We rent out end-of-line packing machines, run them at our customers' plants and pay for the repairs. Small lines still stack cartons by hand, and we want a cobot palletizing cell that moves from line to line.

1. Stack cartons of 400 x 300 x 300 mm, up to 20 kg each, on two floor pallets of 1,200 x 1,200 x 120 mm. One pallet is exchanged while the other fills.
2. Build stacks of six layers, 1,920 mm high with the pallet. It must be possible to carry a carton in over a finished part of the same layer and to lay it lengthwise or crosswise.
3. Take cartons from our lines, where they arrive singly, long side along the travel, on rollers whose tops are 660 mm above the floor.
4. Place five cartons a minute when nobody is near.
5. Work without a fence among people, to ISO 10218-1 and ISO/TS 15066. One person must be able to free somebody who is trapped, with the drives dead.
6. If the works' air fails, a held carton must be set down, not dropped.
7. With both pallets in place, fit on 3.8 x 3.5 m of floor.
8. Travel on our pallet trucks, whose forks are 550 mm across and 85 mm high when lowered. The whole equipment weighs 650 kg at most, without pallets and cartons.
9. Run from one 230 V, 16 A socket at no more than 3.3 kW, and from 6 bar air, in dry indoor halls.
10. Our own fitters repair it on site with hand tools. A failed arm drive is exchanged as a unit, and wearing parts are reached without taking the machine apart.
11. We expect to take 300 cells a year, at no more than EUR 48,000 each.

# The design

**What the farthest carton asks**

The hardest place is a pallet's far corner. A carton's centre there lies 1,480 mm from a column standing between the pallets. Height matters as much: to carry a 300 mm carton over a finished layer at 1,920 mm, the gripper's face must rise past 2,220 mm. Nearer the column the arm may lift faster, and 20 kg lifted at half a g pulls on the gripper with 300 N.

**One arm between two pallets**

With both pallets in a row on one side of the arm, the farthest carton would be over 2.6 m away. A gantry would have to span both pallets, at least 2.4 m, and could not travel on a pallet truck in one piece. So the arm stands in the middle, on a base 748 mm wide with a pallet against each side. The cabinet above it is 350 mm wide, and cartons arrive at the rear. Links of 960 and 840 mm give 1,800 mm of reach.

**A shoulder that climbs**

The wrist axis is 348 mm above the gripper's face, and the gripper runs 165 mm beside the base axis.

- A shoulder fixed at 1,500 mm needs 1,818 mm of reach for that high pass, so it fails.
- Fixed at 1,750 mm it passes, but the first layer's far carton then takes 1,769 mm. The arm is almost straight, and the elbow must turn 2.7 times as fast for the same movement along the arm's line.
- Heights in between trade one end against the other.

A lift of 500 mm carries the shoulder from 1,250 to 1,750 mm. The high pass then takes 1,683 mm, and the first layer's far carton 1,548 mm.

**Five axes from three joint sizes**

Cartons stay level, so three parallel axes keep the gripper plumb, and the base and tool axes turn it. A sixth axis would only add cost. Base and shoulder share one joint size, with a faster reducer at the base. Wrist and tool share another, which also keeps spares few.

- **Shoulder:** carton, gripper and wrist ask 28.7 kg x 9.81 x 1.47 m = 414 N m. The links bring this to an estimated 586 N m. The reducer is rated at 586 N m on average and 841 at peak. The motor gives 4.8 N m x 161 x 0.75 = 580 N m continuously. Lifting at 3 m/s² asks 586 x 1.306 = 765 N m; half a g would ask 879 and is too much here. There is no reserve on the average rating, and the motor falls 6 N m short of lifting there without pause.
- **Elbow:** with the forearm level, 28.7 x 9.81 x 0.84 = 237 N m, and an estimated 251 with the forearm's own weight. Lifting at 3 m/s² makes that 328. The reducer is rated at 281 N m and 459 at peak, and the motor gives 3 x 121 x 0.75 = 272 N m continuously.
- **Wrist:** at 5 m/s² sideways, the carton and gripper hanging below it ask about 58 N m of 64.
- **Base:** the same acceleration asks 28.7 x 5 x 1.48 = 212 N m, and the links add about 70. The motor gives 4.8 x 101 x 0.75 = 364 N m.
- **Tool:** it only turns the carton, and takes the wrist's size for the sake of common parts.

**Joints as cartridges**

Each joint has a bought hollow strain wave reducer with a crossed roller bearing, a frameless motor, a brake and two encoders. Motor, brake and reducer slide into a housing from the output end. The shoulder's brake holds 8 N m x 161 = 1,288 N m.

The five housings of a cell make 1,500 castings a year in three shapes, each with three mouths. Die casting would need three expensive tools with slides. Sand casting in A356 round one core suits the price aim. Seats, sockets, rims and flutes are then machined. The caps are moulded in ABS, with 1° of draft.

The upper arm is a 120 x 3 mm tube of 6061-T6. At 841 N m it bends at 27 MPa. Its plugs are bonded and pinned, and radial screws join one link to the next.

**Column, screw and mast**

The column is a 140 x 6 mm square tube that runs on four blocks and two size 25 rails. At 600 N m its bending lowers the gripper by about 0.3 mm. A 25 x 10 mm ball screw stands inside it. About 120 kg rests on the nut, which asks 1.9 N m of the screw. A 5 N m brake on the screw itself holds the column if the belt breaks.

The screw's lower bearing sits on a plate that can shift 1 mm each way. It is tightened once the column is on, so the screw finds the nut's line. At the lowest working height, 25 mm stay open under the column's head for a finger.

**Gripping board that leaks**

Eighty 38 mm cups cover 320 x 440 mm, and 48 of them lie wholly on the carton. At -40 kPa each pulls 36 N, so nine would carry 300 N. The others allow for seams and porous board. Cups beside the carton shut by their own valves. Two ejectors sit inside the gripper, so only one 6 mm hose climbs the arm.

**A known place to pick from**

Thirteen rollers at 115 mm pitch keep at least three under a carton. One motor roller drives the rest by belts. An adjustable guide and a fixed skirt set the lane, and a bar stops the carton.

The frame lies 565 mm up, too high for a pallet truck to lift. So two steel rails of 30 x 8 mm are screwed to the legs from stand to stand, 95 mm above the floor. The conveyor's 70 kg or so ask 172 N x 0.395 m = 68 N m of each rail, or 57 MPa, and S235 yields at 235.

**People, power and air**

A safety controller watches each joint's place, speed and torque. Unless safeguards on both sides report clear, the cell keeps to 250 mm/s and 110 N, and the lift stands still. A round trip to the farthest carton is 4.6 m in a straight line, or 18 s at that speed, so the wanted rate needs the safeguards. ISO/TS 15066 allows 110 N on the belly, where the chest's 140 N would be 30 too many, but only 65 N on the face, so the safeguards must stop the arm short of heads. A safeguard socket with nothing plugged in therefore counts as a stop, and the arm stands still. A key selector and a hold-to-run button open one of the arm's brakes at a time from a battery.

A 10 L receiver feeds the ejectors if the works' air fails. The 48 V pair, signal cable, brake release cable and hose climb a cable chain and run inside the hollow joints. The hose and one cable go on through the tool joint to the gripper.

**Building and mending it**

The base is welded first, then takes the cabinet. The lift is built on its mast and slid in. The arm is coupled from base to wrist, then come the gripper and conveyor. A hatch in the deck gives access to the lift's belt. To exchange a joint, the fitter opens the caps, unplugs the leads, draws out the hose and undoes the coupling screws.

**Against the brief**

- **Payload of 20 kg:** to be tested at the far corners. The peak ratings suffice with acceleration held to 3 m/s² upward or 5 m/s² sideways, one at a time, but the shoulder has no reserve for steady work there, so its mean torque and its motor's heat over a cycle are to be worked out first. The arm must not carry it stretched level, or swing it at full base speed.
- **Stack of 1,920 mm:** met on reach, lengthwise and crosswise, but only while both safeguards report clear or with the shoulder set to 1,700 mm beforehand, since the lift stands still otherwise. Paths round full stacks are to be tested.
- **Exchange of pallets:** to be tested. While somebody is at one pallet, the cell fills the other slowly and without its lift. Left at 1,250 mm, the shoulder would need 1,975 mm of reach for the high pass. So once a pallet is full, the controller sets the shoulder to 1,700 mm and only then lights that side's lamp. While the lamp is lit, the lift stays there. The high pass then takes 1,708 mm and the first layer's far carton 1,741. If somebody comes before the lamp is lit, the cell may have to wait. As drawn, the upper arm then clears a full stack's near edge by only some 20 mm, which must be checked with real cartons.
- **Roller height:** met, 660 mm.
- **Five a minute:** to be tested.
- **Safety standards:** to be tested, but missed on contact with heads and on rescue by one person. The scanners, curtains or gates are extra. The fields in which they stop the arm short of heads are to be worked out from its stopping distance. A released shoulder or elbow sinks unless it is held, and the lift's brakes cannot be released in this way. A self-locking hand crank on the lift must raise the arm off whoever is trapped; the stroke to spare for it is to be worked out.
- **Air failure:** to be tested, but missed on a stopped arm. The receiver should last 10 s, against 4.2 s to set down, or 5 s at the slow speed. While a safeguard or stop button holds the arm still, it cannot set anything down; how the carton is then kept from falling is still to be worked out. If the hose bursts, the grip lasts only some seconds. If tests on porous board find that too short for the way down, the gripper needs its own air reserve and must shed that weight elsewhere, as the shoulder can carry no more.
- **Floor:** met, 3.41 x 3.15 m.
- **Pallet truck:** met for the cell, with an opening of 560 x 95 mm at the rear. Met for the conveyor, which stands in front of that opening and goes first. The forks come in from the side, through 1,230 x 95 mm between its feet, and lift it whole by its rails.
- **Mass:** met, about 545 kg.
- **Supply:** met for 230 V and 6 bar. The cell is rated at 3.3 kW, but its peaks are to be tested, as the 48 V supply alone can give 3 kW. With the lift's 1 kW and the 24 V supply's 240 W that makes 4.24 kW before losses, so the controller must cap the sum.
- **Repair:** the lift's belt is reached through its hatch, and the cups unscrew from below. Missed for the rollers' belts: the axles sit fast in both frames, so a new belt means taking the conveyor apart. Those axles must become spring-loaded. Exchanging a joint on site is to be tested.
- **Price:** not costed; quotes for 300 cells a year must be summed against the EUR 48,000. Five axes, three joint sizes, sand castings and folded sheet serve it.

**Not yet in the model that follows**

- Release waits for the hand crank, the head stop, the power cap, the sprung axles, and the grip after a burst or on a stopped arm.

design.py (build123d, millimetres) builds the pieces and their assembly, and ends with product, the parts list, where each made piece names the folder of its shop programs. Its other words: bodies: what moves as one, the first standing still; joins: how the copies of a body hold; joints: a tree, each at 0 in the pose drawn; stops: copies that meet at the end of a range; couples: gears, screws, belts and cables; cables: drawn only; order: each copy with the way it comes from, and how far; show: about six seconds of the product at work; beside: lies by the product; yearly: how many are made in a year; spec: the ratings, loads, sizes and flows of such a product; drives: what moves each axis; tools: tool points with their payload. Part 1 of 6:

FILE: design.py
"""Movable carton palletizing cell: a five-axis collaborative arm on a lifting column, with cabinet, gripper and conveyor."""

from collections import defaultdict
from dataclasses import dataclass
from functools import partial
from math import acos, atan2, cos, degrees, hypot, radians, sin, sqrt, tan

from build123d import *


# ---------------------------------------------------------------- standard sizes
PITCH = {2: 0.4, 2.5: 0.45, 3: 0.5, 4: 0.7, 5: 0.8, 6: 1, 8: 1.25, 10: 1.5, 12: 1.75}  # ISO 261, coarse
CLEAR = {2: 2.4, 2.5: 2.9, 3: 3.4, 4: 4.5, 5: 5.5, 6: 6.6, 8: 9, 10: 11, 12: 13.5}  # ISO 273, medium
HEAD = {2: 3.8, 2.5: 4.5, 3: 5.5, 4: 7, 5: 8.5, 6: 10, 8: 13, 10: 16, 12: 18}  # ISO 4762
SPOT = {2: 4.4, 2.5: 5, 3: 6.5, 4: 8, 5: 10, 6: 11, 8: 15, 10: 18, 12: 20}  # DIN 974 counterbores
KEY = {2: 1.5, 2.5: 2, 3: 2.5, 4: 3, 5: 4, 6: 5, 8: 6, 10: 8, 12: 10}
SUNK_HEAD, BUTTON_HEAD, BUTTON_HIGH = 2.24, 1.9, 0.55  # ISO 10642 and ISO 7380, times the thread
WASHERS = {10: (10.5, 20, 2)}  # ISO 7089
CLINCH, CLINCH_SHANK = {4: (5.4, 7.9, 2), 5: (6.4, 8.7, 2), 6: (8.7, 11, 4)}, 0.9  # self-clinching nuts: hole, body and its height
G18, G18_PITCH = 9.73, 0.907  # ISO 228 G1/8
PANEL_HOLE, PANEL_THREAD = 22.5, 22  # IEC 60947-5-1 panel devices
SLIP, WIDE_SLIP, BOND, PRESS = 0.04, 0.08, 0.06, 0.012  # on the diameter: the play of a pilot and of a wide one, a bond line, a bearing's interference
TRUE_FIT = 0.02  # on the diameter: the play of the seats that centre a wave generator or an encoder
LEAD_IN = 0.5
TUBE_PLAY = 4  # across a raw welded tube: EN 10219 allows it 1.1 of size, 1.1 of bulge and 1.2 of bow

# ---------------------------------------------------------------- base
BASE_W, BASE_FRONT, BASE_REAR = 748, -970, 670
FLOOR_PAD, FLOOR_PAD_T = (50, 60), 5
BASE_TUBE_W, BASE_TUBE_H, BASE_TUBE_WALL = 60, 140, 6
END_T, DECK_T = 10, 8
DECK_Z = FLOOR_PAD_T + BASE_TUBE_H + DECK_T
BASE_TUBE_X = (BASE_W - BASE_TUBE_W) / 2
BASE_INSIDE = BASE_W - 2 * BASE_TUBE_W
CROSS_TUBE, CROSS_TUBE_Y = (80, 50, 3), (-700, -420, 520)  # a pallet truck lifts the cell by the last two
FORK_W, FORK_H = 560, 95  # the rear end is open for its forks, 550 wide and 85 high
CROSS_BAR = (50, 30)
DECK_HOLE, DECK_HOLES = 76, [(85, -310), (85, 310)]  # cable ways
FOOT_X, FOOT_W, FOOT_T, FOOT_H, FOOT_L, FOOT_R = 277, 80, 10, 120, 115, 12
REAR_FOOT_X = FORK_W / 2 + 47
FOOT_BOLTS = [(x, z) for x in (-25, 25) for z in (60, 100)]
SPACER_W, SPACER_Z = 90, (18, 128)
PALLET_SENSOR, PALLET_SENSOR_L, PALLET_SENSOR_BACK = 18, 60, 50  # M18 x 1, set back past its blind zone
PALLET_SENSOR_AT = (100, 35)  # from the tube's middle, along it and up, clear of the forks
HATCH, HATCH_AT, HATCH_COVER, HATCH_SCREWS = (92, 190), (243, 18), (102, 230), (70, 212)  # beside the lift, to reach its belt

# ---------------------------------------------------------------- cabinet (heights from the deck)
SHEET, BEND_R = 2, 2
CAB_W, CAB_H, CAB_FRONT, CAB_REAR = 350, 832, -950, 650
SEAM_Z, SEAM = 650, 4
SLOPE_Y, SLOPE = -530, 20
HOOD_Y, HOOD_R = 430, 1150
BAND_W, BAND_L = 380, 440
WALL_W, RETURN, LIP = 288, 27, 30  # the end walls between the doors' returns
CAB_SIDE, CAB_IN, BULKHEAD_Y = CAB_W / 2, CAB_W / 2 - SHEET, BAND_L / 2 + SHEET
SCREEN, SCREEN_CUT, SCREEN_AT = (290, 228), (262, 200), -249
SCREEN_SCREWS = [(x, y) for x in (-138, 138) for y in (-107, 107)]
BUTTON_AT, BUTTON_X = -404, (-110, -55, 0, 55, 110)
LAMPS = [(x, -363) for x in (-108, 108)]
ACKNOWLEDGE = [(x, -436) for x in (-108, 108)]
ISOLATOR_Z, ISOLATOR_COLLAR = 560, 24
VENT, VENT_CUT, VENT_AT, VENT_SCREWS = 150, 125, (-340, 740), 137
VENT_SLOTS, VENT_PITCH, VENT_SLOT_L = 11, 12.5, 131
HINGE_X, HINGE_Y, HINGE_Z, HINGE_FOOT = 166, 238, (110, 540), 135  # doors on the far side
DOOR_EDGE, DOOR_SWING, LOCK_IN, LOCK_Z = 227, 99, 70, 615
PANEL_X, PANEL_SCREW_Z = -160, (60, 325, 590)
PLATE_X, PLATE_FRONT, PLATE_H = -130, -915, 605  # electrical plate
CASES = {"Power supply": ((278, 178, 64), (-400, 130)), "Lift drive": ((70, 170, 170), (-620, 130)), "Shunt regulator": ((100, 120, 50), (-770, 130)),
         "Controller": ((220, 130, 55), (-400, 520)), "Release supply": ((60, 170, 110), (-868, 130))}  # width, height and depth; y and z
DIN_Z, UPPER_DIN_Z = 350, 520  # IEC 60715 top-hat rails 35 x 7.5
DIN_RAILS = {"DIN rail": (-580, DIN_Z, 600, (-290, 25, 290)), "Upper DIN rail": (-700, UPPER_DIN_Z, 300, (-140, 140))}  # y, z, length and screws
MODULES = {"Breaker": ((36, 85, 70), (-835,), DIN_Z), "Contactor": ((45, 77, 85), (-785, -735), DIN_Z), "Safety relay": ((22.5, 100, 115), (-685,), DIN_Z),
           "Control supply": ((60, 125, 115), (-620,), DIN_Z), "Safety controller": ((45, 100, 115), (-565,), DIN_Z),
           "Terminal block": ((90, 60, 45), (-495,), DIN_Z), "IO module": ((120, 100, 70), (-370,), DIN_Z),
           "Bus breaker": ((18, 85, 70), (-820,), UPPER_DIN_Z), "Bus contactor": ((45, 77, 85), (-780, -730), UPPER_DIN_Z), "Feed fuse": ((12, 60, 60), (-690,), UPPER_DIN_Z),
           "Arm terminals": ((40, 60, 45), (-655,), UPPER_DIN_Z), "Roller card": ((45, 90, 70), (-600,), UPPER_DIN_Z)}  # width, height and depth; each y, and z
DOOR_STOP_L, DOOR_STOP_FROM, DOOR_STOP_Z, DOOR_STOP_BACK = 200, 60, (628, 654, 676), 14  # from the lock; its lower edge, step and upper edge
DOOR_FOAM = (20, 14)  # thick as sold, and high: the locked door squeezes it by 30 %
REAR_STOP_AT = (-110, 690)  # a second stop button, at the pick point
BRAKE_RELEASE_AT = {"Release selector": (110, 690), "Release button": (110, 630)}  # they open one of the arm's brakes without drive power, to ISO 10218-1
SAFEGUARD_AT, SAFEGUARD_THREAD, SAFEGUARD_TAIL = [(110, z) for z in (160, 200)], 12, 14  # sockets for each side's scanner, light curtain or gate
RECEIVER, RECEIVER_AT, RECEIVER_FEET, RECEIVER_PORTS = (210, 320, 50), (-46, 435), (50, 344), (35, 70, 105)  # across, long and its ends' radius; the ports lie behind the chain's loop
EARTH_AT, DECK_EARTH = (-880, 270), (30, -507)  # earth screws on the plate and on the deck
STRAPS = {"Front bulkhead": (-15, -300, 90), "Rear bulkhead": (-110, 300, -90), "Front panel": (-50, -890, -90), "Rear panel": (-100, 350, 180),
          "Front door": (140, -375, 90), "Rear door": (140, 375, -90)}  # each earth strap's screw in the deck, and where its lug points
STUD_FOOT, STUD_Z, DOOR_STUD = 2, 110, (300, 200)  # the earth studs
LOCK_WASHER_T, LUG_T, LUG_L, LUG_BARREL = 0.6, 0.8, 18, 5  # toothed washer DIN 6797 and ring terminal DIN 46234 for M5
PLATE_SCREW_X, PLATE_SCREW_Y, PLATE_SCREW_Z = -113, (-880, -580, -280), (100, 560)
LIP_SCREW_X = (-90, 110)
BAND_TAB, BAND_TAB_Y, BAND_SCREWS = 30, (-150, 150), [(115, -100), (115, 60)]
GLANDS = {"mains": (20, 110, 90), "roller": (12, 75, 70), "eye": (12, 75, 110), "air": (20, -80, 200)}  # thread, x and z on the rear wall
GLAND_SIZES = {20: (24, 9.2), 12: (15, 5.2)}  # across flats, and the bore as clamped
REGULATOR_AT, VALVE_AT, AIR_SCREWS = (-80, 340), (10, 300), (-28, 28)
CHAIN_WINDOW = (16, 720)  # in the rear bulkhead, from and to
BAND_NOTCH, CHAIN_NOTCH = (90, -105, 90), (66, 154)  # half width, from and to

# ---------------------------------------------------------------- lift
STROKE, OVERTRAVEL = 500, 15  # the limit sensors switch halfway through the overtravel
MAST_FOOT_T, MAST_H, MAST_TOP_T = 20, 800, 12
MAST_FOOT_W, MAST_FOOT_Y = 320, (-190, 210)
MAST_W, MAST_BACK_T, MAST_SIDE_T, MAST_SIDE_L = 270, 15, 12, 218
MAST_BOLT_X, MAST_BOLT_Y = (-135, -90, 90, 135), (-167, 190)
MAST_Z = DECK_Z + MAST_FOOT_T
COLUMN, COLUMN_WALL, COLUMN_R, COLUMN_PLATE_T = 140, 6, 12, 15
CARRIAGE_W, CARRIAGE_H, CARRIAGE_T, BUFFER = 256, 240, 15, 15
RAIL_X, RAIL_L, RAIL_W, RAIL_H, RAIL_PITCH, SEAT = 100, 780, 23, 22, 60, 1  # size 25 profile rail
BLOCK_W, BLOCK_L, BLOCK_H, BLOCK_SCREWS = 48, 84, 40, 35
BLOCK_Y = -COLUMN / 2 - CARRIAGE_T + SEAT
RAIL_Y = BLOCK_Y - BLOCK_H
MAST_Y = RAIL_Y + SEAT - MAST_BACK_T
BUFFER_Y = -COLUMN / 2 - CARRIAGE_T / 2
RAIL_SCREW_Z = [RAIL_PITCH * (k + 0.5) for k in range(RAIL_L // RAIL_PITCH)]
BLOCK_PLACES = [(x, z) for x in (-RAIL_X, RAIL_X) for z in (BLOCK_L / 2, CARRIAGE_H - BLOCK_L / 2)]
MAST_CLAMPS, CARRIAGE_CLAMPS = [(s * 45, z) for s in (-1, 1) for z in (130, 670)], [(s * RAIL_X, CARRIAGE_H / 2) for s in (-1, 1)]  # holes that hold them on the mill
BLOCK_SEAT = (64, BLOCK_L + 24)  # each is milled out past the carriage's edges
LIMITS = [(40, BUFFER + OVERTRAVEL // 2), (40, MAST_H - BUFFER - OVERTRAVEL // 2)]
MAST_SIDE_X, MAST_BACK_Y = (MAST_W + MAST_SIDE_T) / 2, MAST_Y + MAST_BACK_T / 2
MAST_FOOT_SCREWS = [(x, MAST_BACK_Y) for x in (-75, 0, 75)] + [(s * MAST_SIDE_X, MAST_Y + y) for s in (-1, 1) for y in (25, 109, 193)]
MAST_SIDE_SCREWS, MAST_FOOT_SINK = (40, 220, 400, 580, 760), 9
MAST_TOP_SCREWS = [(x, MAST_BACK_Y) for x in (-60, 60)] + [(s * MAST_SIDE_X, y) for s in (-1, 1) for y in (-60, 50)]
MAST_DOWELS, MAST_DOWEL, MAST_SEAT_ROOM = [(s * 120, MAST_BACK_Y) for s in (-1, 1)], (8, 24), 5  # in the foot's milled seats, which are so much wider all round
COLUMN_Z, COLUMN_TOP = MAST_Z + 95, 1047
SCREW_D, SCREW_LEAD, SCREW_L, NUT_D, NUT_CIRCLE = 25, 10, 660, 40, 51  # DIN 69051
NUT_FLANGE, NUT_SEAT, NUT_SEAT_EDGE = (62, 48, 12), 2, -26  # across, over the flats and thick; how deep its seat is milled, and as far as which y
SCREW_JOURNAL, SCREW_END, SCREW_BRAKE = (20, 64), 15, (84, 18)  # diameters and lengths
NUT_BOLTS = [Rot(0, 0, a) * Pos(NUT_CIRCLE / 2, 0) for a in (-45, 0, 45, 135, 180, 225)]
SUPPORT_PILOT, SUPPORT_CIRCLE, SUPPORT_FLANGE, SUPPORT_SPIGOT, SUPPORT_COLLARS, LOCK_NUT_H = 57, 70, 22, 30, 50, 11  # bearing unit FK20
BEARING_PLATE, BEARING_PLATE_SCREWS, BEARING_FLOAT = (200, 80, 12), (170, 50), 1  # it carries that unit, and can shift so far each way on the mast's foot
SUPPORT_Z = MAST_Z - SEAT + BEARING_PLATE[2]
SUPPORT_INSET = (SUPPORT_FLANGE + SUPPORT_SPIGOT - SUPPORT_COLLARS) / 2
SCREW_Z = SUPPORT_Z + SUPPORT_FLANGE - SUPPORT_INSET
MOTOR_Y, MOTOR_PILOT, MOTOR_CIRCLE = 135, 95, 115
MOTOR_PLATE, MOTOR_SHAFT = (152, 114, 10), (19, 55)
MOTOR_SLOTS, SLACKEN, TIGHTEN = (124, 60), 8, 3  # the plate slides so far toward the screw to take the belt, and away to tension it
MOTOR_WINDOW = (96, 104)  # in the mast's foot, for the pulley and the tips of the motor's screws
JACK_BAR, JACK_GAP, JACK_BAR_SCREWS, JACK_SCREWS = (110, 12, 10), 4, (-45, 45), (-26, 26)
JACK_Y = MOTOR_Y + MOTOR_PLATE[1] / 2 + JACK_GAP + JACK_BAR[1] / 2
MOTOR_PULLEY, SCREW_PULLEY, PULLEY_W, PULLEY_HUB, PULLEY_RECESS = 38.2, 89.1, 19, (34, 8), 6  # 24 and 56 teeth of 5M
PULLEY_Z = MAST_Z + MOTOR_PLATE[2] - MOTOR_SHAFT[1]
END_WASHER = (28, 3)  # keeps each pulley on its shaft
COLLAR, COLLAR_H, COLLAR_SCREWS = 164, 23, 146  # in work 25 are left under the head's skirt for a finger, to ISO 13854
FELT_T, FELT_H, FELT_ROOM = 5, 15, 4.5  # the wiper, shut in between collar and mast top, follows the raw tube
HEAD_W, HEAD_T, SKIRT_H, HEAD_BOLTS, SKIRT_SCREW_X = 180, 30, 14, 84, 45
ADAPTER_T, ADAPTER_BOLTS, DOWEL_X = 30, 152, 38
ADAPTER_TOP = COLUMN_TOP + HEAD_T + ADAPTER_T
CHAIN_W, CHAIN_H, CHAIN_R, CHAIN_LINK, CHAIN_Y = 120, 50, 125, 50, 185
CHAIN_BEND_Z, CHAIN_FIXED_Z, CHAIN_TOP = 560, 850, 1078
CHAIN_LOOP_Z = CHAIN_BEND_Z + STROKE / 2
BRACKET_T, COVER_W, COVER_L, COVER_Z = 3, 160, 165, (1043, 1125)
ANCHOR_SCREW_X, ANCHOR_SCREW_Z, BRACKET_SCREW_X = (-45, 45), CHAIN_FIXED_Z - 25, (-55, 55)
CHAIN_LID_T, CHAIN_LID_SCREWS = 1.5, (136, 140)
CHAIN_HAND_HOLE = (110, 114)  # under the lid, to tie the cables
CHAIN_SCREWS = [(y, z) for y in (165, 205) for z in (1056, 1070)]

# ---------------------------------------------------------------- arm
J1_Z, GAP = 1160, 1
UPPER_ARM, FOREARM = 960, 840
SWING, SHOULDER, ELBOW = 23, 30, 104
WRIST = 180 - SHOULDER - ELBOW
UPPER_TUBE, FORE_TUBE = (120, 3), (90, 2.5)
PLUG_FLANGE, PLUG_GRIP, PLUG_WEB, PLUG_WALL = 3, 45, 9, 4.5
TUBE_BOND, TUBE_PIN, TUBE_PIN_L, TUBE_PIN_AT = 0.5, 6, 8, 22  # room for epoxy in a drawn bore, and the flush pins that clock and lock each plug
WAVE_T, WAVE_ROOM, WAVE_DRAWN, WAVE_FREE = 0.5, 2, 2.3, 3.5  # the spring that preloads the rotor's bearings: its strip and its heights
CLAMP_T, CLAMP_RECESS, CLAMP_GAP = 3, 1, 0.2  # the ring that clamps the rotor's front bearing, and what it stands off the motor case
SLEEVE_WALL, NOSE_SHORT = 2, 0.4  # the rotor's nose ends short of the wave generator's floor, so that its screws clamp sleeve and inner ring
REGISTER = 1.5  # how deep the motor case is spigoted into the reducer
CODE_RING_H, CODE_SCREW_Z, CODE_WALLS = 4, (-2, 7), (5.5, 3.5)  # the encoders' tracks, and the set screws of the rotor's and the output's ring
BRIDGE_LEG, BRIDGE_SHELF, BRIDGE_GRIP, BRIDGE_SCREW_ANGLE, PAD_ROOM, PAD_T = 10, 3, 19, 22, 1, 1.25  # the heat bridge under a driver board
KNUCKLE, KNUCKLE_REACH, KNUCKLE_WALL = 150, 96, 6.5
ARM_FOOT, ARM_FOOT_BOLTS, ARM_FOOT_FLOOR, CABLE_SLOT = 178, 108, 10, (26, 24)
CLOCK_PIN, CLOCK_DEPTH, SINK = 4, 4, 0.4
CAST_STOCK, CAP_WALL, CAP_DRAFT, CAP_BOSS, BOARD_T = 2.5, 2.8, 1, 9, 1.6
GASKET_T, GASKET_ROOM, CAP_SEAL_W = 1.5, 1, 3  # foam under the caps and the gripper's lid is squeezed by a third
CAP_PILOT_ANGLES, CAP_PILOT_L, CAP_PILOT_PLAY = (65, 115, 245, 295), 6, 0.5  # ribs that enter the housing
PILOT_SEAT, PILOT_SEAT_DEEP = 12, 1  # each bears in a scallop that is milled into the cast bore
POST_SPOT, LUG_W, LUG_DROP, BOARD_PLAY = 6.4, 9, 13, 1  # the cap posts' spot faces and lugs; lugs that come near the driver board are milled to this play
BLEND = 4
CAP_SCREW_ANGLES = (34, 136, 224, 326)
HOSE, HOSE_LANE = 6, 3.6  # across, and how far off the joints' axes it lies


@dataclass(frozen=True)
class Socket:
    """Where one link takes the next: a bore, a ring of radial countersunk screws, and a band over their heads."""
    outside: float
    band_seat: float
    bore: float
    depth: float
    screw: float
    screws: int
    screw_length: float
    passage: float


LARGE_SOCKET = Socket(166, 161, 145, 24, 6, 12, 20, 137)
FOOT_SOCKET = Socket(ARM_FOOT, 173, 145, 24, 6, 12, 25, 133)
MEDIUM_SOCKET = Socket(146, 142, 126, 20, 6, 8, 20, 118)
SMALL_SOCKET = Socket(92, 89, 76, 13, 4, 8, 16, 70)


@dataclass(frozen=True)
class Joint:
    """One size of joint. z runs from the output face to the cap, the side port points along +x. All that lies inside is."""
    size: int
    ratio: int
    neck: float
    barrel: float
    offset: float
    wall: float
    step: float
    length: float
    skirt: tuple  # the cap's depth at the back and at the port
    crown: float
    flutes: int
    cap_circle: float
    port: Socket
    port_z: float
    port_x: float
    reducer: float
    spline: float
    mesh: float
    face: float  # of the circular spline
    ring: tuple  # the crossed roller bearing's outer ring, from and to
    ring_circle: float
    ring_bolts: int
    spline_circle: float
    bolt: float
    dowel: float
    flange: float
    ledge: tuple  # thickness and bore
    hub_recess: tuple  # diameter and floor
    wave: tuple  # the wave generator, from and to
    wave_screw: float
    case: float
    stator: tuple  # outside, bore, length
    bearing: tuple  # bore, outside, width
    clamp: tuple  # of the front bearing: outside, screw circle, screw, count
    hollow: float
    tube: tuple  # outside, ends, bore
    steady: tuple  # the sealed bearing between cable tube and rotor: bore, outside, width
    brake: tuple  # outside, length, screw circle, screw
    post: float  # thread of the board's standoffs
    amps: tuple  # in the motor at the joint's rated and peak torque
    wire: float
    wire_pitch: float
    lead: float  # each of the motor's three
    lead_pitch: float
    pin: float  # the holes of the sockets' power pins
    plug_x: float
    plug_h: float
    seal: float

    seat = property(lambda j: j.ring[1] + j.flange)
    front_z = property(lambda j: j.ring[1] + 1)
    clamp_z = property(lambda j: j.front_z + j.bearing[2] - CLAMP_RECESS)
    stator_z = property(lambda j: j.clamp_z + CLAMP_T + 1)
    nose_z = property(lambda j: j.wave[1] - 3 + NOSE_SHORT)
    rear_z = property(lambda j: j.stator_z + j.stator[2] + 2)
    case_end = property(lambda j: j.rear_z + 3)
    brake_z = property(lambda j: j.rear_z + j.bearing[2] + WAVE_ROOM + 1.5)
    shaft_end = property(lambda j: j.brake_z + j.brake[1] + 5)
    tube_end = property(lambda j: j.shaft_end + 9.5)
    reader_z = property(lambda j: j.shaft_end + CODE_RING_H + 1)
    board_z = property(lambda j: j.reader_z + 6)
    board = property(lambda j: j.case + 2)
    post_circle = property(lambda j: (j.case + j.stator[0]) / 2)
    rotor_seat = property(lambda j: j.bearing[0] + 4)
    brake_seat = property(lambda j: j.bearing[0] - 1)
    wave_circle = property(lambda j: (j.brake_seat + j.hollow) / 2)
    code_ring = property(lambda j: j.bearing[0] + 8)
    code_hub = property(lambda j: j.tube[1] + 2 * CODE_WALLS[1])
    register = property(lambda j: j.spline + 5)
    header_x = property(lambda j: -j.code_hub / 2 - 3.5)
    phase_y = property(lambda j: j.case / 2 - 4.5)
    slant = property(lambda j: degrees(atan2(j.skirt[0] - j.skirt[1], j.barrel)))
    rim = property(lambda j: Pos(-j.offset, 0, j.length - sum(j.skirt) / 2) * Rot(0, -j.slant, 0))
    port_at = property(lambda j: Pos(j.port_x, 0, j.port_z) * Rot(0, 90, 0))


# Strain wave reducers of sizes 40, 32 and 20; ball bearings 6811, 6809 and 6806 on the rotor, 6707, 6705 and 6703 in it.
# The amps are torque / (ratio x 0.75 x the motor's 0.139, 0.148 or 0.127 N m/A); the power wires are 6, 4 and 2.5 mm2 in FEP, the motor's leads 4, 2.5 and 1.
LARGE = Joint(size=40, ratio=160, neck=178, barrel=192, offset=6, wall=7, step=26, length=205, skirt=(60, 18), crown=10, flutes=9, cap_circle=152,
              port=LARGE_SOCKET, port_z=90, port_x=130, reducer=170, spline=135, mesh=102, face=4, ring=(22, 57), ring_circle=158, ring_bolts=12,
              spline_circle=122, bolt=6, dowel=5, flange=6, ledge=(16, 142), hub_recess=(104, -8), wave=(8, 28), wave_screw=4, case=130,
              stator=(115, 80, 40), bearing=(55, 72, 9), clamp=(90, 81, 3, 6), hollow=40, tube=(38, 35, 31), steady=(35, 44, 5), brake=(100, 18, 88, 4), post=4,
              amps=(35, 72), wire=4.4, wire_pitch=8, lead=3.5, lead_pitch=8, pin=3.2, plug_x=44, plug_h=18, seal=8)
MEDIUM = Joint(size=32, ratio=120, neck=150, barrel=162, offset=5, wall=6, step=22, length=172, skirt=(48, 16), crown=9, flutes=9, cap_circle=126,
               port=MEDIUM_SOCKET, port_z=76, port_x=97, reducer=142, spline=110, mesh=81, face=3, ring=(17, 47), ring_circle=132, ring_bolts=12,
               spline_circle=100, bolt=5, dowel=4, flange=5, ledge=(13, 118), hub_recess=(84, -8), wave=(7, 23), wave_screw=3, case=108,
               stator=(95, 66, 32), bearing=(45, 58, 7), clamp=(76, 67, 3, 6), hollow=30, tube=(28, 25, 22), steady=(25, 32, 4), brake=(84, 15, 72, 3), post=3,
               amps=(21, 35), wire=3.5, wire_pitch=8, lead=2.6, lead_pitch=6, pin=2.6, plug_x=37, plug_h=14, seal=7)
SMALL = Joint(size=20, ratio=100, neck=98, barrel=106, offset=3, wall=5, step=14, length=142, skirt=(44, 14), crown=5, flutes=7, cap_circle=82,
              port=SMALL_SOCKET, port_z=52, port_x=64, reducer=90, spline=70, mesh=51, face=2, ring=(11, 31), ring_circle=84, ring_bolts=8,
              spline_circle=62, bolt=3, dowel=3, flange=4, ledge=(9, 76), hub_recess=(50, -5), wave=(5, 17), wave_screw=2, case=70,
              stator=(58, 40, 24), bearing=(30, 42, 7), clamp=(54, 48, 2, 4), hollow=21, tube=(20, 17, 14), steady=(17, 23, 4), brake=(54, 13, 48, 2.5), post=3,
              amps=(7, 12), wire=2.6, wire_pitch=5.5, lead=1.9, lead_pitch=3.5, pin=1.8, plug_x=23, plug_h=10, seal=6)
COOLED = (LARGE, MEDIUM)  # their boards lie on a heat bridge
OUTPUT = {LARGE: LARGE_SOCKET, MEDIUM: MEDIUM_SOCKET, SMALL: SMALL_SOCKET}
FLUTE_D, FLUTE_DEEP, FLUTE_STEP, CAP_FLUTE_DEEP = 5, 1.6, 8, 0.7
UPPER_TUBE_L = UPPER_ARM - LARGE.port_x - KNUCKLE_REACH - 2 * PLUG_FLANGE
FORE_TUBE_L = FOREARM - MEDIUM.port_x - SMALL.port_x - 2 * PLUG_FLANGE

# ---------------------------------------------------------------- gripper
FLANGE_D, FLANGE_L = 97, 25
TOOL_CIRCLE, TOOL_PILOT, TOOL_DOWEL = 50, 31.5, 6  # ISO 9409-1-50-4-M6
STEM_D, STEM_L, STEM_HEAD = 38, 171, (76, 64, 22)
STEM_BORE, STEM_CIRCLE, STEM_BOLTS = 22, 30, 6
STEM_PLATE, STEM_BOSS, STEM_SOCKET = (124, 152, 11), (60, 9), 4
STEM_RECESS = (42, 9.5)  # under the stem, for its screws' heads and the feed-through's nut
PLATE_POCKETS, PLATE_POCKET_H = [(s * 44.5, 0, 29, 94) for s in (-1, 1)] + [(0, s * 50, 44, 46) for s in (-1, 1)], 9  # x, y, width and length
MANIFOLD, LID_T = (320, 440, 34), 2
MANIFOLD_WALL, MANIFOLD_FLOOR, POCKET_R, RIB_X, RIB_Y, RIB_W = 3.5, 3, 13, 40, 58, 3
RIB_GAP, RIB_GAP_H, RIB_GAP_Y = 26, 18, 138  # they join the nine rooms
GASKET_BED, CROSSING, CREST_SLOT = 20, 32, 4  # the gasket has its bed only along the walls and where ribs cross; between these the ribs carry the lid
RIM, SHIM, LID_SHIM = 1, 12, 6  # the gasket lies inside a rim, and rings at the screws keep it from being crushed
CUPS, CUP_PITCH, CUP_D, CUP_H, CUP_STUD = (8, 10), (40, 44), 38, 48, 5
STEM_SCREWS = [(x, y) for x in (-RIB_X, RIB_X) for y in (-RIB_Y, RIB_Y)]
RIB_SCREW_IN, CORNER_SCREW_IN = 6, 3.2
RIB_SCREWS = [(s * (MANIFOLD[0] / 2 - RIB_SCREW_IN), y) for s in (-1, 1) for y in (-RIB_Y, RIB_Y)] + [(x, s * (MANIFOLD[1] / 2 - RIB_SCREW_IN)) for s in (-1, 1) for x in (-RIB_X, RIB_X)]
LID_SCREWS = RIB_SCREWS + [(x * (MANIFOLD[0] / 2 - CORNER_SCREW_IN), y * (MANIFOLD[1] / 2 - CORNER_SCREW_IN)) for x in (-1, 1) for y in (-1, 1)]
EJECTOR, EJECTOR_Y, EJECTOR_SCREWS = (22, 70, 20), 162, (9, 31)
EJECTOR_Z = MANIFOLD[2] - GASKET_ROOM - EJECTOR[2] / 2
EJECTOR_X = -MANIFOLD[0] / 2 + MANIFOLD_WALL + EJECTOR[0] / 2
FEED_THREAD, FEED_BODY, FEED_STUD, FEED_TOP = 20, (27, 18), 8, 17
FEED_COLLET, FEED_SOCKET = (10.5, -4.5), (7, 5.5)  # across, and how far off the axis
SWITCH_AT, SWITCH_BODY = (0, 90), (17, 18)
RELEASE_THREAD, RELEASE_BODY, RELEASE_Z = 16, (22, 36), 19  # the vent valve in the far wall
HOSE_ELBOW, ELBOW_LEG = 10.5, 15

# ---------------------------------------------------------------- conveyor, pallets and cartons
BED_X, BED_W, BED_Y, BED_L = -258, 586, 1555, 1480
FRAME_Z, FRAME_H, FRAME_W, FRAME_LIP, FRAME_T = 565, 140, 36, 28, 3
ROLLERS, ROLLER_PITCH, ROLLER_D, ROLLER_Z, AXLE = 13, 115, 50, 635, 11  # 11 hexagon axles
ROLLER_Y = [(k - (ROLLERS - 1) / 2) * ROLLER_PITCH for k in range(ROLLERS)]
BELT_TRACKS, BELT_W, BELT_D = (18, 34), 8, 46  # the belts run 1.7 % stretched
FRAME_COVER_T, COVER_SCREWS = 1.5, [(y, z) for y in (-720, -250, 250, 720) for z in (19, FRAME_H - 19)]
LEG, LEG_WALL, RUNG, STAND_Y, RUNG_Z, LEG_FOOT = 40, 2, 30, 670, (150, 400), (70, 110, 5)
LEG_ANCHOR_Y = 39  # for M10 floor anchors
LEG_SLEEVE = 13  # keeps the bolts from crushing the tube
FORK_RAIL, FORK_RAIL_Z = (2 * STAND_Y + LEG, 30, 8), FORK_H + 15  # a pallet truck's forks come in under these from the side
LEG_PLATE, LEG_PLATE_Z, LEG_BOLT_Z, LEG_PLATE_SCREWS = (90, 135, 8), 470, (485, 525), [(y, 587) for y in (-30, 30)]
SIDE_RAIL, SIDE_RAIL_WALL, SIDE_RAIL_SCREWS = 30, 2, (-540, -240, 60, 360)
GUARD_W, GUARD_L, GUARD_Z, GUARD_GAP = 50, 1432, 605, 4  # over the belts and round the rollers; its skirt is the lane's fixed side
GUARD_TAB, GUARD_TAB_Z, GUARD_FLARE = 40, (668, 699), 30  # it leads a carton in
GUIDE_X, GUIDE_Y, GUIDE_Z, GUIDE, GUIDE_BAR = -20, 1580, 750, (15, 1310, 60), (12, 1460, 40)
GUIDE_SCREWS, POST_Y, POST, POST_SCREWS, ROD_D = (-600, -300, 0, 300, 600), (-355, 245), (24, 56, 62), (-20, 20), 12
ROD_L, ROD_Z, KNOB_STUD, GUIDE_LEAD_IN, LANE_PLAY = 250, 739, 30, 60, 12  # the lane closes to 289; it is set so much wider than the carton
ROD_WASHER = (18, 1.6)
STOP_BAR, STOP_Y, STOP_Z, STOP_SCREW_Z = (12, 50), 724, 665, (650, 668)  # 3.4 from the last roller, where EN 619 allows 5
EYE_Z, EYE_AHEAD, EYE_PLATE = 762, 8, (36, 210, 3)  # the beam meets a carton 6 before the stop
PALLET, PALLET_H, PALLET_DECK, PALLET_X = 1200, 120, 40, 975
CARTON, TAPE = (300, 400, 300), (60, 50, 0.6)  # the tape's width, how far its ends are turned down, and how far they stand out

# ---------------------------------------------------------------- features
ADD, CUT = Mode.ADD, Mode.SUBTRACT
UPWARD = (Align.CENTER, Align.CENTER, Align.MIN)
FLIP = Rot(180, 0, 0)
X, Y, Z = Vector(1, 0, 0), Vector(0, 1, 0), Vector(0, 0, 1)


def facing(point, way, x=None):
    """A place whose z points along way."""
    return Plane(point, x_dir=x, z_dir=way).location


def circle_of(diameter, count, start=0, z=0):
    return [Rot(0, 0, start + k * 360 / count) * Pos(diameter / 2, 0, z) for k in range(count)]


def square_of(side, z=0):
    return [Pos(x * side / 2, y * side / 2, z) for x in (-1, 1) for y in (-1, 1)]


def radially(diameter, angle, z):
    return Rot(0, 0, angle) * Pos(diameter / 2, 0, z) * Rot(0, 90, 0)


def disc(d, z0, z1, mode=ADD):
    with Locations((0, 0, z0)):
        Cylinder(d / 2, z1 - z0, align=UPWARD, mode=mode)


def block(x0, x1, y0, y1, z0, z1, mode=ADD):
    with Locations((min(x0, x1), min(y0, y1), min(z0, z1))):
        Box(abs(x1 - x0), abs(y1 - y0), abs(z1 - z0), align=Align.MIN, mode=mode)


def slab(w, l, z0, z1, r=0, mode=ADD):
    """A centred rectangle with corners of radius r, from z0 to z1."""
    with BuildSketch(Plane.XY.offset(z0)) as outline:
        RectangleRounded(w, l, r) if r else Rectangle(w, l)
    add(extrude(outline.sketch, z1 - z0, mode=Mode.PRIVATE), mode=mode)


def chamfered(profile):
    """The corners (diameter, z) of a turned section; a third number breaks that corner by so much."""
    corners = []
    for k, (d, z, *size) in enumerate(profile):
        if not size:
            corners.append((d, z))
            continue
        for d1, z1, *_ in (profile[k - 1], profile[(k + 1) % len(profile)]):
            share = size[0] / hypot((d1 - d) / 2, z1 - z)
            corners.append((d + (d1 - d) * share, z + (z1 - z) * share))
    return corners


def turned(profile, mode=ADD):
    with BuildSketch(Plane.XZ) as section:
        Polygon(*[(d / 2, z) for d, z in chamfered(profile)], align=None)
    add(revolve(section.sketch, Axis.Z, mode=Mode.PRIVATE), mode=mode)


def ring(outside, inside, z0, z1, mode=ADD):
    turned([(inside, z0), (outside, z0), (outside, z1), (inside, z1)], mode)


def drilled(d, depth):
    disc(d, -depth, 0, CUT)


def tapped(d, depth):
    """A blind thread, drilled three pitches deeper."""
    core, floor = round(d - PITCH[d], 2), -depth - 3 * PITCH[d]
    turned([(0, 0), (d, 0), (d, -depth), (core, -depth), (core, floor), (0, floor)], CUT)


def counterbored(screw, sink, depth):
    turned([(0, 0), (SPOT[screw], 0), (SPOT[screw], -sink), (CLEAR[screw], -sink), (CLEAR[screw], -depth), (0, -depth)], CUT)


def countersunk(screw, depth, below=0):
    mouth = SUNK_HEAD * screw + 2 * below
    turned([(0, 1), (mouth + 2, 1), (CLEAR[screw], (CLEAR[screw] - mouth) / 2), (CLEAR[screw], -depth), (0, -depth)], CUT)


def folded(plane, line, start, end, t=SHEET, r=BEND_R):
    """Bent sheet: line is one face, the metal lies to the left of it; a third number at a corner is that bend's inside radius."""
    points = [Vector(p[0], p[1]) for p in line]
    lefts = [Z.cross(b - a).normalized() for a, b in zip(points, points[1:])]
    mitres = [lefts[0], *((a + b) / (1 + a.dot(b)) for a, b in zip(lefts, lefts[1:])), lefts[-1]]
    inner = [p + m * t for p, m in zip(points, mitres)]
    with BuildSketch() as section:
        Polygon(*points, *inner[::-1], align=None)
        for k in range(1, len(line) - 1):
            radius = line[k][2] if len(line[k]) > 2 else r
            sizes = (radius + t, radius) if lefts[k - 1].cross(lefts[k]).Z > 0 else (radius, radius + t)
            for corner, size in zip((points[k], inner[k]), sizes):
                fillet(section.vertices().sort_by_distance(corner)[0], size)
    extrude(plane.offset(start) * section.sketch, end - start, dir=plane.z_dir)


def box_tube(w, h, wall, z0, z1):
    slab(w, h, z0, z1, 2 * wall)
    slab(w - 2 * wall, h - 2 * wall, z0, z1, wall, CUT)


def hexagon(flats, z0, z1, mode=ADD):
    with BuildSketch(Plane.XY.offset(z0)) as outline:
        RegularPolygon(flats / 2, 6, major_radius=False)
    add(extrude(outline.sketch, z1 - z0, mode=Mode.PRIVATE), mode=mode)


# ---------------------------------------------------------------- arm: sockets, housings and caps
def socket_screws(s):
    """The radial screws' places on the band's seat; the socket's mouth is at z = 0 and opens upward."""
    return [radially(s.band_seat, (k + 0.5) * 360 / s.screws, -s.depth / 2) for k in range(s.screws)]


def clock_angle(s):
    return 90 + 90 / s.screws


def cut_socket(s):
    turned([(0, 5), (s.bore + 2 * LEAD_IN, 5), (s.bore + 2 * LEAD_IN, 0), (s.bore, -LEAD_IN), (s.bore, -s.depth), (0, -s.depth)], CUT)
    ring(s.outside + 12, s.band_seat, -s.depth, 5, CUT)
    disc(s.outside, 0, 5, CUT)
    with Locations(Rot(0, 0, clock_angle(s))):
        block(s.bore / 2 - 2, s.outside, -CLOCK_PIN / 2 - 0.05, CLOCK_PIN / 2 + 0.05, -CLOCK_DEPTH - 3, 1, CUT)
    with Locations(*socket_screws(s)):
        countersunk(s.screw, (s.band_seat - s.bore) / 2 + 1, SINK)


def spigot_holes(s, inside):
    """Threads and pin hole of a spigot that stands in the socket s."""
    with Locations(*socket_screws(s)):
        drilled(s.screw, (s.band_seat - inside) / 2 + 1)
    with Locations(radially(s.bore, clock_angle(s), -CLOCK_DEPTH)):
        drilled(CLOCK_PIN, 5)


def cap_posts(j):
    """The floor of each cap post's spot face in the housing, and the post's length."""
    places = []
    for angle in CAP_SCREW_ANGLES:
        at = Rot(0, 0, angle) * Pos(j.cap_circle / 2, 0)
        rim = j.rim.position.Z + (at.position.X + j.offset) * tan(radians(j.slant))
        length = 2 * round((j.length - CAP_BOSS - rim + 4) / 2)
        places.append((Pos(0, 0, j.length - CAP_BOSS - length) * at, length))
    return places


def pilot_edge(j, angle):
    """The rim's height at one of the cap's pilots."""
    return j.rim.position.Z + j.barrel / 2 * cos(radians(angle)) * tan(radians(j.slant))


def pilot_seats(j):
    """The middle of each scallop's floor; x points outward."""
    out = j.barrel / 2 - j.wall + PILOT_SEAT_DEEP - PILOT_SEAT / 2
    return [Pos(-j.offset, 0) * Rot(0, 0, angle) * Pos(out, 0, round(pilot_edge(j, angle) - CAP_PILOT_L - 1)) for angle in CAP_PILOT_ANGLES]


def board_way(j):
    """Diameter and lower end of the way that the driver board takes between the lugs."""
    return j.board + 2 * BOARD_PLAY, min(at.position.Z for at, _ in cap_posts(j)) - LUG_DROP - 2


def flute_angles(j):
    return [(k - (j.flutes - 1) / 2) * FLUTE_STEP for k in range(j.flutes)]


def housing_outside(j):
    with BuildPart() as body:
        with Locations((-j.offset, 0)):
            disc(j.barrel, -20, j.length + 10)
        with Locations(j.port_at):
            disc(j.port.outside, -j.port_x, 10)
        fillet(body.edges().filter_by(GeomType.BSPLINE), BLEND)
        split(bisect_by=Plane.XY.offset(j.step), keep=Keep.TOP)
        with Locations((-j.offset, 0)):
            turned([(0, j.step - 7), (j.neck - 2 * j.offset - 4, j.step - 7), (j.barrel, j.step), (0, j.step)])
        disc(j.neck, -10, j.step + 10)
        with Locations(j.port_at):
            disc(j.port.outside, -j.port_x, 10)
    return body.part


def housing_room(j, reach):
    """What the sand core leaves hollow, carried on by reach past the three mouths."""
    ledge_top = j.seat + j.ledge[0]
    with BuildPart() as room:
        with Locations(j.port_at):
            disc(j.port.passage, -j.port_x, reach)
        disc(j.neck, 0, ledge_top, CUT)
        bore = j.reducer - 2 * CAST_STOCK
        turned([(0, -reach), (bore, -reach), (bore, j.seat - CAST_STOCK, 2), (j.ledge[1], j.seat - CAST_STOCK), (j.ledge[1], ledge_top + 1), (0, ledge_top + 1)])
        with Locations((-j.offset, 0)):
            turned([(0, ledge_top), (j.barrel - 2 * j.wall, ledge_top, 2), (j.barrel - 2 * j.wall, j.length + reach), (0, j.length + reach)])
        for at, _ in cap_posts(j):  # lugs for the cap's posts
            with Locations(at * Pos(10, 0)):
                slab(20 + LUG_W, LUG_W, -LUG_DROP, 90 + reach, 4.4, CUT)
    return room.part


def make_housing(j):
    with BuildPart() as housing:
        add(housing_outside(j))
        add(housing_room(j, 20), mode=CUT)
        split(bisect_by=Plane.XY, keep=Keep.TOP)
        split(bisect_by=Plane(j.rim), keep=Keep.BOTTOM)
        split(bisect_by=Plane(j.port_at), keep=Keep.BOTTOM)
        turned([(0, 0), (j.reducer + 2 * LEAD_IN, 0), (j.reducer, LEAD_IN), (j.reducer, j.seat), (0, j.seat)], CUT)
        with Locations(*[at * FLIP for at in circle_of(j.ring_circle, j.ring_bolts, 180 / j.ring_bolts, j.seat)]):
            drilled(j.bolt, j.ledge[0] + 1)
        with Locations(j.port_at):
            cut_socket(j.port)
        with Locations(*[at for at, _ in cap_posts(j)]):
            disc(POST_SPOT, 0, 20, CUT)
            tapped(3, 7)
        disc(*board_way(j), j.length, CUT)
        with Locations(*pilot_seats(j)):
            disc(PILOT_SEAT, 0, 20, CUT)
        for angle in flute_angles(j):
            with Locations(Pos(-j.offset, 0) * Rot(0, 0, angle) * Pos(-(j.barrel + FLUTE_D) / 2 + FLUTE_DEEP, 0)):
                disc(FLUTE_D, j.step - 10, j.length, CUT)
    return housing.part


def cap_dome(j, inset):
    """The cap's drafted drum with its rounded crown, inset from the outer face."""
    low = j.length - j.skirt[0] - 2
    with BuildPart() as dome:
        with Locations((-j.offset, 0, low)):
            radius, high = j.barrel / 2 - inset, j.length - inset - low
            Cone(radius, radius - high * tan(radians(CAP_DRAFT)), high, align=UPWARD)
        fillet(dome.edges().filter_by(GeomType.CIRCLE).sort_by(Axis.Z)[-1], j.crown - inset)
    return dome.part


def cap_outside(j):
    """The cap as a solid lump, with flutes and screw wells."""
    with BuildPart() as lump:
        add(cap_dome(j, 0))
        for angle in flute_angles(j):
            with Locations(Pos(-j.offset, 0, j.length - j.skirt[0]) * Rot(0, 0, angle) * Pos(-(j.barrel + FLUTE_D) / 2 + CAP_FLUTE_DEEP, 0) * Rot(0, CAP_DRAFT, 0)):
                disc(FLUTE_D, -5, j.skirt[0], CUT)
        with Locations(*[Pos(at.position.X, at.position.Y, j.length) for at, _ in cap_posts(j)]):
            turned([(0, 1), (6.6, 1), (6.2, 3 - CAP_BOSS), (0, 3 - CAP_BOSS)], CUT)
    return lump.part


def cap_pilot(j, angle):
    """A drafted rib inside the skirt, whose end enters the housing and takes a knock from the side."""
    bore, lean, edge = j.barrel / 2 - j.wall + PILOT_SEAT_DEEP - CAP_PILOT_PLAY, tan(radians(CAP_DRAFT)), pilot_edge(j, angle)
    tip, root = edge - CAP_PILOT_L, edge + 3
    with BuildPart() as rib:
        with BuildSketch(Plane.XZ):
            Polygon((bore - 3, tip), (bore - 1.5, tip), (bore - 0.1, edge - 2), (bore, root), (j.barrel / 2, root), (j.barrel / 2, j.length), (bore - 5, j.length), align=None)
        extrude(amount=2, both=True)
        with BuildSketch(Plane.YZ):
            Polygon(*[(s * (0.7 + (z - tip) * lean / 2), z) for s, z in ((-1, tip), (1, tip), (1, j.length), (-1, j.length))], align=None)
        extrude(amount=j.barrel, mode=Mode.INTERSECT)
    return Pos(-j.offset, 0) * Rot(0, 0, angle) * rib.part


def cap_room(j):
    with BuildPart() as room:
        add(cap_dome(j, CAP_WALL))
        with Locations(*[Pos(at.position.X, at.position.Y, j.length) for at, _ in cap_posts(j)]):
            turned([(0, 0), (10, 0), (9.4, -CAP_BOSS), (0, -CAP_BOSS)], CUT)
            turned([(0, 3 - CAP_BOSS), (CLEAR[3], 3 - CAP_BOSS), (CLEAR[3] + 0.1, -CAP_BOSS), (0, -CAP_BOSS)])
    return room.part


def cap_parting(j):
    return Plane(j.rim).offset(GASKET_ROOM)


def cap_pilots(j):
    with BuildPart() as ribs:
        add([cap_pilot(j, angle) for angle in CAP_PILOT_ANGLES])
        add(cap_dome(j, CAP_WALL), mode=Mode.INTERSECT)
    return ribs.part


def make_cap(j):
    with BuildPart() as cap:
        add(cap_outside(j))
        add(cap_room(j), mode=CUT)
        split(bisect_by=cap_parting(j), keep=Keep.TOP)
        add(cap_pilots(j))
    return cap.part


def make_cap_seal(j):
    """Foam tape on the housing's rim, at its free thickness."""
    outside = j.barrel / 2 - 1
    with BuildPart() as seal:
        with BuildSketch():
            for radius, mode in ((outside, ADD), (outside - CAP_SEAL_W, CUT)):
                Ellipse(radius / cos(radians(j.slant)), radius, mode=mode)
        extrude(amount=GASKET_T)
    return seal.part


KNUCKLE_MOUTHS = (Pos(0, 0, KNUCKLE_REACH), Pos(KNUCKLE_REACH, 0, 0) * Rot(0, 90, 0))  # for the elbow's hub, for the upper arm


def knuckle_drum(d, top, r):
    with BuildPart() as drum:
        turned([(0, -d / 2 - 4), (d, -d / 2 - 1), (d, top), (0, top)])
        fillet(drum.edges().filter_by(GeomType.CIRCLE).sort_by(Axis.Z)[0], r)
    return drum.part


def knuckle_outside():
    with BuildPart() as body:
        add(knuckle_drum(KNUCKLE, KNUCKLE_REACH + 10, 22))
        with Locations(KNUCKLE_MOUTHS[1]):
            disc(MEDIUM_SOCKET.outside - 2, -KNUCKLE_REACH + 18, -MEDIUM_SOCKET.depth - 8)
            turned([(0, -32), (MEDIUM_SOCKET.outside - 2, -32), (MEDIUM_SOCKET.outside, -26), (MEDIUM_SOCKET.outside, 10), (0, 10)])
        fillet(body.edges().filter_by(GeomType.BSPLINE), BLEND)
    return body.part


def knuckle_room(reach):
    wide, s = KNUCKLE - 2 * KNUCKLE_WALL, MEDIUM_SOCKET
    with BuildPart() as room:
        add(knuckle_drum(wide, KNUCKLE_REACH - s.depth - 22, 22 - KNUCKLE_WALL))
        with Locations(KNUCKLE_MOUTHS[0]):
            turned([(0, -s.depth - 22), (wide, -s.depth - 22), (s.passage, -s.depth - 6), (s.passage, reach), (0, reach)])
        with Locations(KNUCKLE_MOUTHS[1]):
            disc(s.passage, -KNUCKLE_REACH, reach)
    return room.part


def make_knuckle():
    with BuildPart() as knuckle:
        add(knuckle_outside())
        add(knuckle_room(20), mode=CUT)
        for mouth in KNUCKLE_MOUTHS:
            split(bisect_by=Plane(mouth), keep=Keep.BOTTOM)
            with Locations(mouth):
                cut_socket(MEDIUM_SOCKET)
    return knuckle.part


ARM_FOOT_H = J1_Z - GAP - ADAPTER_TOP


def arm_foot_profile():
    s = FOOT_SOCKET
    return [(50, 0), (ARM_FOOT, 0, LEAD_IN), (ARM_FOOT, ARM_FOOT_H - s.depth), (s.band_seat, ARM_FOOT_H - s.depth), (s.band_seat, ARM_FOOT_H),
            (s.bore, ARM_FOOT_H, LEAD_IN), (s.bore, ARM_FOOT_H - s.depth), (s.passage, ARM_FOOT_H - s.depth), (s.passage, ARM_FOOT_FLOOR), (50, ARM_FOOT_FLOOR)]


def make_arm_foot():
    with BuildPart() as foot:
        turned(arm_foot_profile())
        with Locations((0, 0, ARM_FOOT_H)):
            cut_socket(FOOT_SOCKET)
        with Locations(*circle_of(ARM_FOOT_BOLTS, 8, 22.5, ARM_FOOT_FLOOR)):
            drilled(CLEAR[8], ARM_FOOT_FLOOR)
        with Locations(*circle_of(2 * DOWEL_X, 2, 0, ARM_FOOT_FLOOR)):
            drilled(8, ARM_FOOT_FLOOR)
        block(-CABLE_SLOT[0] / 2, CABLE_SLOT[0] / 2, 0, ARM_FOOT, 0, CABLE_SLOT[1], CUT)
    return foot.part


# ---------------------------------------------------------------- arm: the made parts of a joint
def spline_bolts(j, z):
    return circle_of(j.spline_circle, OUTPUT[j].screws, 0, z)


def spline_dowel(j, z):
    return circle_of(j.spline_circle, 1, 180 / OUTPUT[j].screws, z)[0]


def hub_rear(j):
    """The side of a hub that sits on the circular spline and holds the cable tube."""
    spigot, top = OUTPUT[j].bore - WIDE_SLIP, j.seal + 1
    return [(spigot, top, LEAD_IN), (j.spline + SLIP, top, LEAD_IN), (j.spline + SLIP, j.face), (j.tube[1] + BOND, j.face, 0.3)]


def hub_profile(j):
    s, (recess, floor) = OUTPUT[j], j.hub_recess
    return [(recess, -GAP - s.depth, LEAD_IN), (s.bore - WIDE_SLIP, -GAP - s.depth, 1), *hub_rear(j), (j.tube[1] + BOND, floor, LEAD_IN), (recess, floor)]


def hub_holes(j, bottom):
    with Locations(*[at * FLIP for at in spline_bolts(j, bottom)]):
        counterbored(j.bolt, j.face - 2 * j.bolt - bottom, j.face - bottom)
    with Locations(spline_dowel(j, j.face)):
        drilled(j.dowel, j.dowel + 1)


def make_hub(j):
    with BuildPart() as hub:
        turned(hub_profile(j))
        hub_holes(j, -GAP - OUTPUT[j].depth)
        with Locations((0, 0, -GAP)):
            spigot_holes(OUTPUT[j], j.hub_recess[0])
    return hub.part


def tool_flange_profile():
    j = SMALL
    return [(TOOL_PILOT, -FLANGE_L, LEAD_IN), (FLANGE_D, -FLANGE_L, 1.5), (FLANGE_D, -GAP, LEAD_IN), (j.port.bore - WIDE_SLIP, -GAP), *hub_rear(j),
            (j.tube[1] + BOND, 6 - FLANGE_L), (TOOL_PILOT, 6 - FLANGE_L)]


def make_tool_flange():
    with BuildPart() as flange:
        turned(tool_flange_profile())
        hub_holes(SMALL, -FLANGE_L)
        with Locations(*[at * FLIP for at in circle_of(TOOL_CIRCLE, 4, 22.5, -FLANGE_L)]):
            tapped(6, 13)
        with Locations(circle_of(TOOL_CIRCLE, 1, 67.5, -FLANGE_L)[0] * FLIP):
            drilled(TOOL_DOWEL, 8)
    return flange.part


def motor_case_profile(j):
    """Its spigot centres it in the reducer, and its flange stands clear of the housing."""
    outer, floor = j.bearing[1], j.clamp_z - CLAMP_GAP
    seat, lip, nose, spigot = j.stator[0] + BOND, max(j.stator[0] - 5, j.clamp[0] + 1), j.ring[1] - REGISTER + 0.3, j.register - TRUE_FIT
    return [(outer - 5, nose), (spigot, nose, 0.3), (spigot, j.ring[1]), (j.reducer - 0.5, j.ring[1], 0.3), (j.reducer - 0.5, j.seat, 1), (j.case, j.seat), (j.case, j.case_end, 0.3),
            (seat, j.case_end, LEAD_IN), (seat, j.stator_z), (lip, j.stator_z), (lip, floor), (outer - PRESS, floor, LEAD_IN),
            (outer - PRESS, j.front_z), (outer - 5, j.front_z)]


def clamp_screws(j, z):
    return circle_of(j.clamp[1], j.clamp[3], 0, z)


def make_motor_case(j):
    with BuildPart() as case:
        turned(motor_case_profile(j))
        with Locations(*circle_of(j.ring_circle, j.ring_bolts, 180 / j.ring_bolts, j.seat)):
            drilled(CLEAR[j.bolt], j.flange)
        with Locations(*circle_of(j.post_circle, 4, 45, j.case_end)):
            tapped(j.post, 2.5 * j.post)
        with Locations(*clamp_screws(j, j.clamp_z)):
            drilled(j.clamp[2], j.bearing[2] + 3)
    return case.part

def bearing_clamp_profile(j):
    """Its recess centres it on the front bearing's outer ring, which it draws against the motor case's lip."""
    outside, pilot, bore = j.clamp[0], j.bearing[1] + WIDE_SLIP, j.bearing[1] - 4
    return [(pilot, 0, 0.3), (outside, 0, 0.3), (outside, CLAMP_T), (bore, CLAMP_T), (bore, CLAMP_RECESS), (pilot, CLAMP_RECESS)]


def make_bearing_clamp(j):
    with BuildPart() as clamp:
        turned(bearing_clamp_profile(j))
        with Locations(*clamp_screws(j, CLAMP_T)):
            countersunk(j.clamp[2], CLAMP_T)
    return clamp.part


def rotor_sleeve_profile(j):
    """It takes the wave generator's thrust straight to the front bearing's inner ring."""
    outside, bore = j.bearing[0] + 2 * SLEEVE_WALL, j.brake_seat + SLIP
    return [(bore, j.wave[1]), (outside, j.wave[1]), (outside, j.front_z), (bore, j.front_z, 1)]


def make_rotor_sleeve(j):
    with BuildPart() as sleeve:
        turned(rotor_sleeve_profile(j))
    return sleeve.part


def end_plate_profile(j):
    _, outer, width = j.bearing
    floor = j.rear_z + width + WAVE_ROOM  # the rear bearing floats against a wave spring
    return [(outer + SLIP, j.rear_z, LEAD_IN), (j.stator[0], j.rear_z, LEAD_IN), (j.stator[0], j.case_end), (j.case, j.case_end, 0.3), (j.case, j.brake_z, 0.3),
            (outer - 5, j.brake_z), (outer - 5, floor), (outer + SLIP, floor)]


def lead_notch(j):
    """Width and floor of the notch that the motor's three leads pass."""
    return 3 * j.wire_pitch - 2, j.stator[0] / 2 - 4.5


def bridge_screws(j, z):
    return [Rot(0, 0, 90 + s * BRIDGE_SCREW_ANGLE) * Pos(j.post_circle / 2, 0, z) for s in (-1, 1)]


def make_end_plate(j):
    with BuildPart() as plate:
        turned(end_plate_profile(j))
        with Locations(*circle_of(j.post_circle, 4, 45, j.brake_z)):
            drilled(CLEAR[j.post], j.brake_z - j.rear_z)
        with Locations(*circle_of(j.brake[2], 3, 60, j.brake_z)):
            drilled(j.brake[3], j.brake_z - j.rear_z)
        if j in COOLED:
            with Locations(*bridge_screws(j, j.brake_z)):
                drilled(3, j.brake_z - j.rear_z)
        width, floor = lead_notch(j)
        with Locations((0, floor + 15)):
            slab(width, 30, j.rear_z, j.brake_z, 3.5, CUT)
    return plate.part


def rotor_shaft_profile(j, stock=0):
    """The journals are ground to k5, and the wave generator's seat with them; stock is what the lathe leaves on their diameter."""
    journal, nose, front, collar = j.bearing[0] + PRESS + stock, j.brake_seat - TRUE_FIT + stock, j.nose_z, j.rotor_seat + 4
    shoulder, rear = j.front_z + j.bearing[2], j.rear_z + j.bearing[2]
    seat, slim, steady, floor = j.rotor_seat - BOND, j.brake_seat - SLIP, j.steady[1] - PRESS, j.shaft_end - j.steady[2]
    return [(j.hollow, front, 0.3), (nose, front, 0.3), (nose, j.front_z - 1), (journal, j.front_z), (journal, shoulder), (seat, shoulder), (seat, j.stator_z),
            (collar, j.stator_z, 0.3), (collar, j.stator_z + 4, 0.3), (seat, j.stator_z + 4), (seat, j.rear_z, 0.3), (journal, j.rear_z), (journal, rear), (slim, rear + 1),
            (slim, j.shaft_end, 0.3), (steady, j.shaft_end, 0.3), (steady, floor), (j.hollow, floor)]


def make_rotor_shaft(j):
    with BuildPart() as shaft:
        turned(rotor_shaft_profile(j))
        with Locations(*[at * FLIP for at in circle_of(j.wave_circle, 4, 45, j.nose_z)]):
            tapped(j.wave_screw, 2.5 * j.wave_screw)
        block(j.brake_seat / 2 - 1, j.case, -j.case, j.case, j.brake_z + 1, j.shaft_end, CUT)  # the flat that drives the brake disc
    return shaft.part


def cable_tube_profile(j):
    """Its rear end floats in the steady bearing, and draws out of it with the hub."""
    outside, ends, bore = j.tube
    front, journal, neck = j.hub_recess[1], ends - TRUE_FIT, j.shaft_end - j.steady[2] - 2
    return [(bore, front, LEAD_IN), (ends, front, 0.3), (ends, j.face), (outside, j.face), (outside, neck - 2), (journal, neck),
            (journal, j.tube_end, LEAD_IN), (bore, j.tube_end, LEAD_IN)]


def make_cable_tube(j):
    with BuildPart() as tube:
        turned(cable_tube_profile(j))
    return tube.part


def make_driver_board(j):
    with BuildPart() as board:
        ring(j.board, j.tube[2] + 2, 0, BOARD_T)
        with Locations(*circle_of(j.post_circle, 4, 45, BOARD_T)):
            drilled(j.post + 0.2, BOARD_T)
        with GridLocations(2 * j.plug_x, 2 * j.wire_pitch, 2, 2):  # the bus sockets' power pins
            disc(j.pin, 0, BOARD_T, CUT)
        with Locations((0, j.phase_y)), GridLocations(j.lead_pitch, 1, 3, 1):  # the motor socket's pins
            disc(j.pin, 0, BOARD_T, CUT)
    return board.part


def bridge_sizes(j):
    """Half the width, the shelf's inner edge, the legs' inner face, the height, and the gap between the legs."""
    legs = j.brake[0] / 2 + 1
    return round(0.24 * j.case), legs - 17, legs, j.board_z - PAD_ROOM - j.brake_z, 3 * j.lead_pitch + 2


def make_heat_bridge(j):
    """It stands on the end plate astride the motor's leads, and its shelf reaches over the brake, under the board's switches."""
    half, edge, legs, high, gap = bridge_sizes(j)
    with BuildPart() as bridge:
        block(-half, half, edge, legs + BRIDGE_LEG, 0, high)
        block(-half, half, edge, legs, 0, high - BRIDGE_SHELF, CUT)
        with Locations((0, legs + BRIDGE_LEG)):
            slab(gap, 2 * BRIDGE_LEG + 2, 0, high, 6.5, CUT)
        with Locations(*bridge_screws(j, high)):
            counterbored(3, high - BRIDGE_GRIP, high)
    return bridge.part


# ---------------------------------------------------------------- arm: tubes and their plugs
PLUGS = {"Shoulder plug": (LARGE_SOCKET, UPPER_TUBE, LARGE_SOCKET.outside), "Elbow plug": (MEDIUM_SOCKET, UPPER_TUBE, KNUCKLE),
         "Forearm plug": (MEDIUM_SOCKET, FORE_TUBE, MEDIUM_SOCKET.outside), "Wrist plug": (SMALL_SOCKET, FORE_TUBE, SMALL_SOCKET.outside)}


def plug_bores(s, tube):
    """Inside the spigot, inside the part that the tube is bonded on, and the narrowest between."""
    spigot, sleeve = s.bore - 4.5 * s.screw, tube[0] - 2 * tube[1] - 2 * PLUG_WALL
    return spigot, sleeve, min(spigot, sleeve)


def plug_profile(s, tube, flange):
    spigot, sleeve, waist = plug_bores(s, tube)
    grip, top, bottom = tube[0] - 2 * tube[1] - TUBE_BOND, PLUG_FLANGE + PLUG_GRIP, 0.5 - s.depth
    step = PLUG_FLANGE - PLUG_WEB if spigot > sleeve else PLUG_FLANGE + 4
    return [(spigot, bottom, LEAD_IN), (s.bore - WIDE_SLIP, bottom, 1), (s.bore - WIDE_SLIP, 0), (flange, 0, 0.3), (flange, PLUG_FLANGE, 0.3), (grip, PLUG_FLANGE), (grip, top, 1),
            (sleeve, top, LEAD_IN), (sleeve, step), (spigot, step)]


def tube_pins(tube, z):
    """In the plane of the joints' axes, where the tube's bending does not strain their holes."""
    return [radially(tube[0], angle, z) for angle in (0, 180)]


def make_plug(s, tube, flange):
    with BuildPart() as plug:
        turned(plug_profile(s, tube, flange))
        spigot_holes(s, plug_bores(s, tube)[0])
        with Locations(*tube_pins(tube, PLUG_FLANGE + TUBE_PIN_AT)):
            drilled(TUBE_PIN, TUBE_PIN_L + 1)
    return plug.part
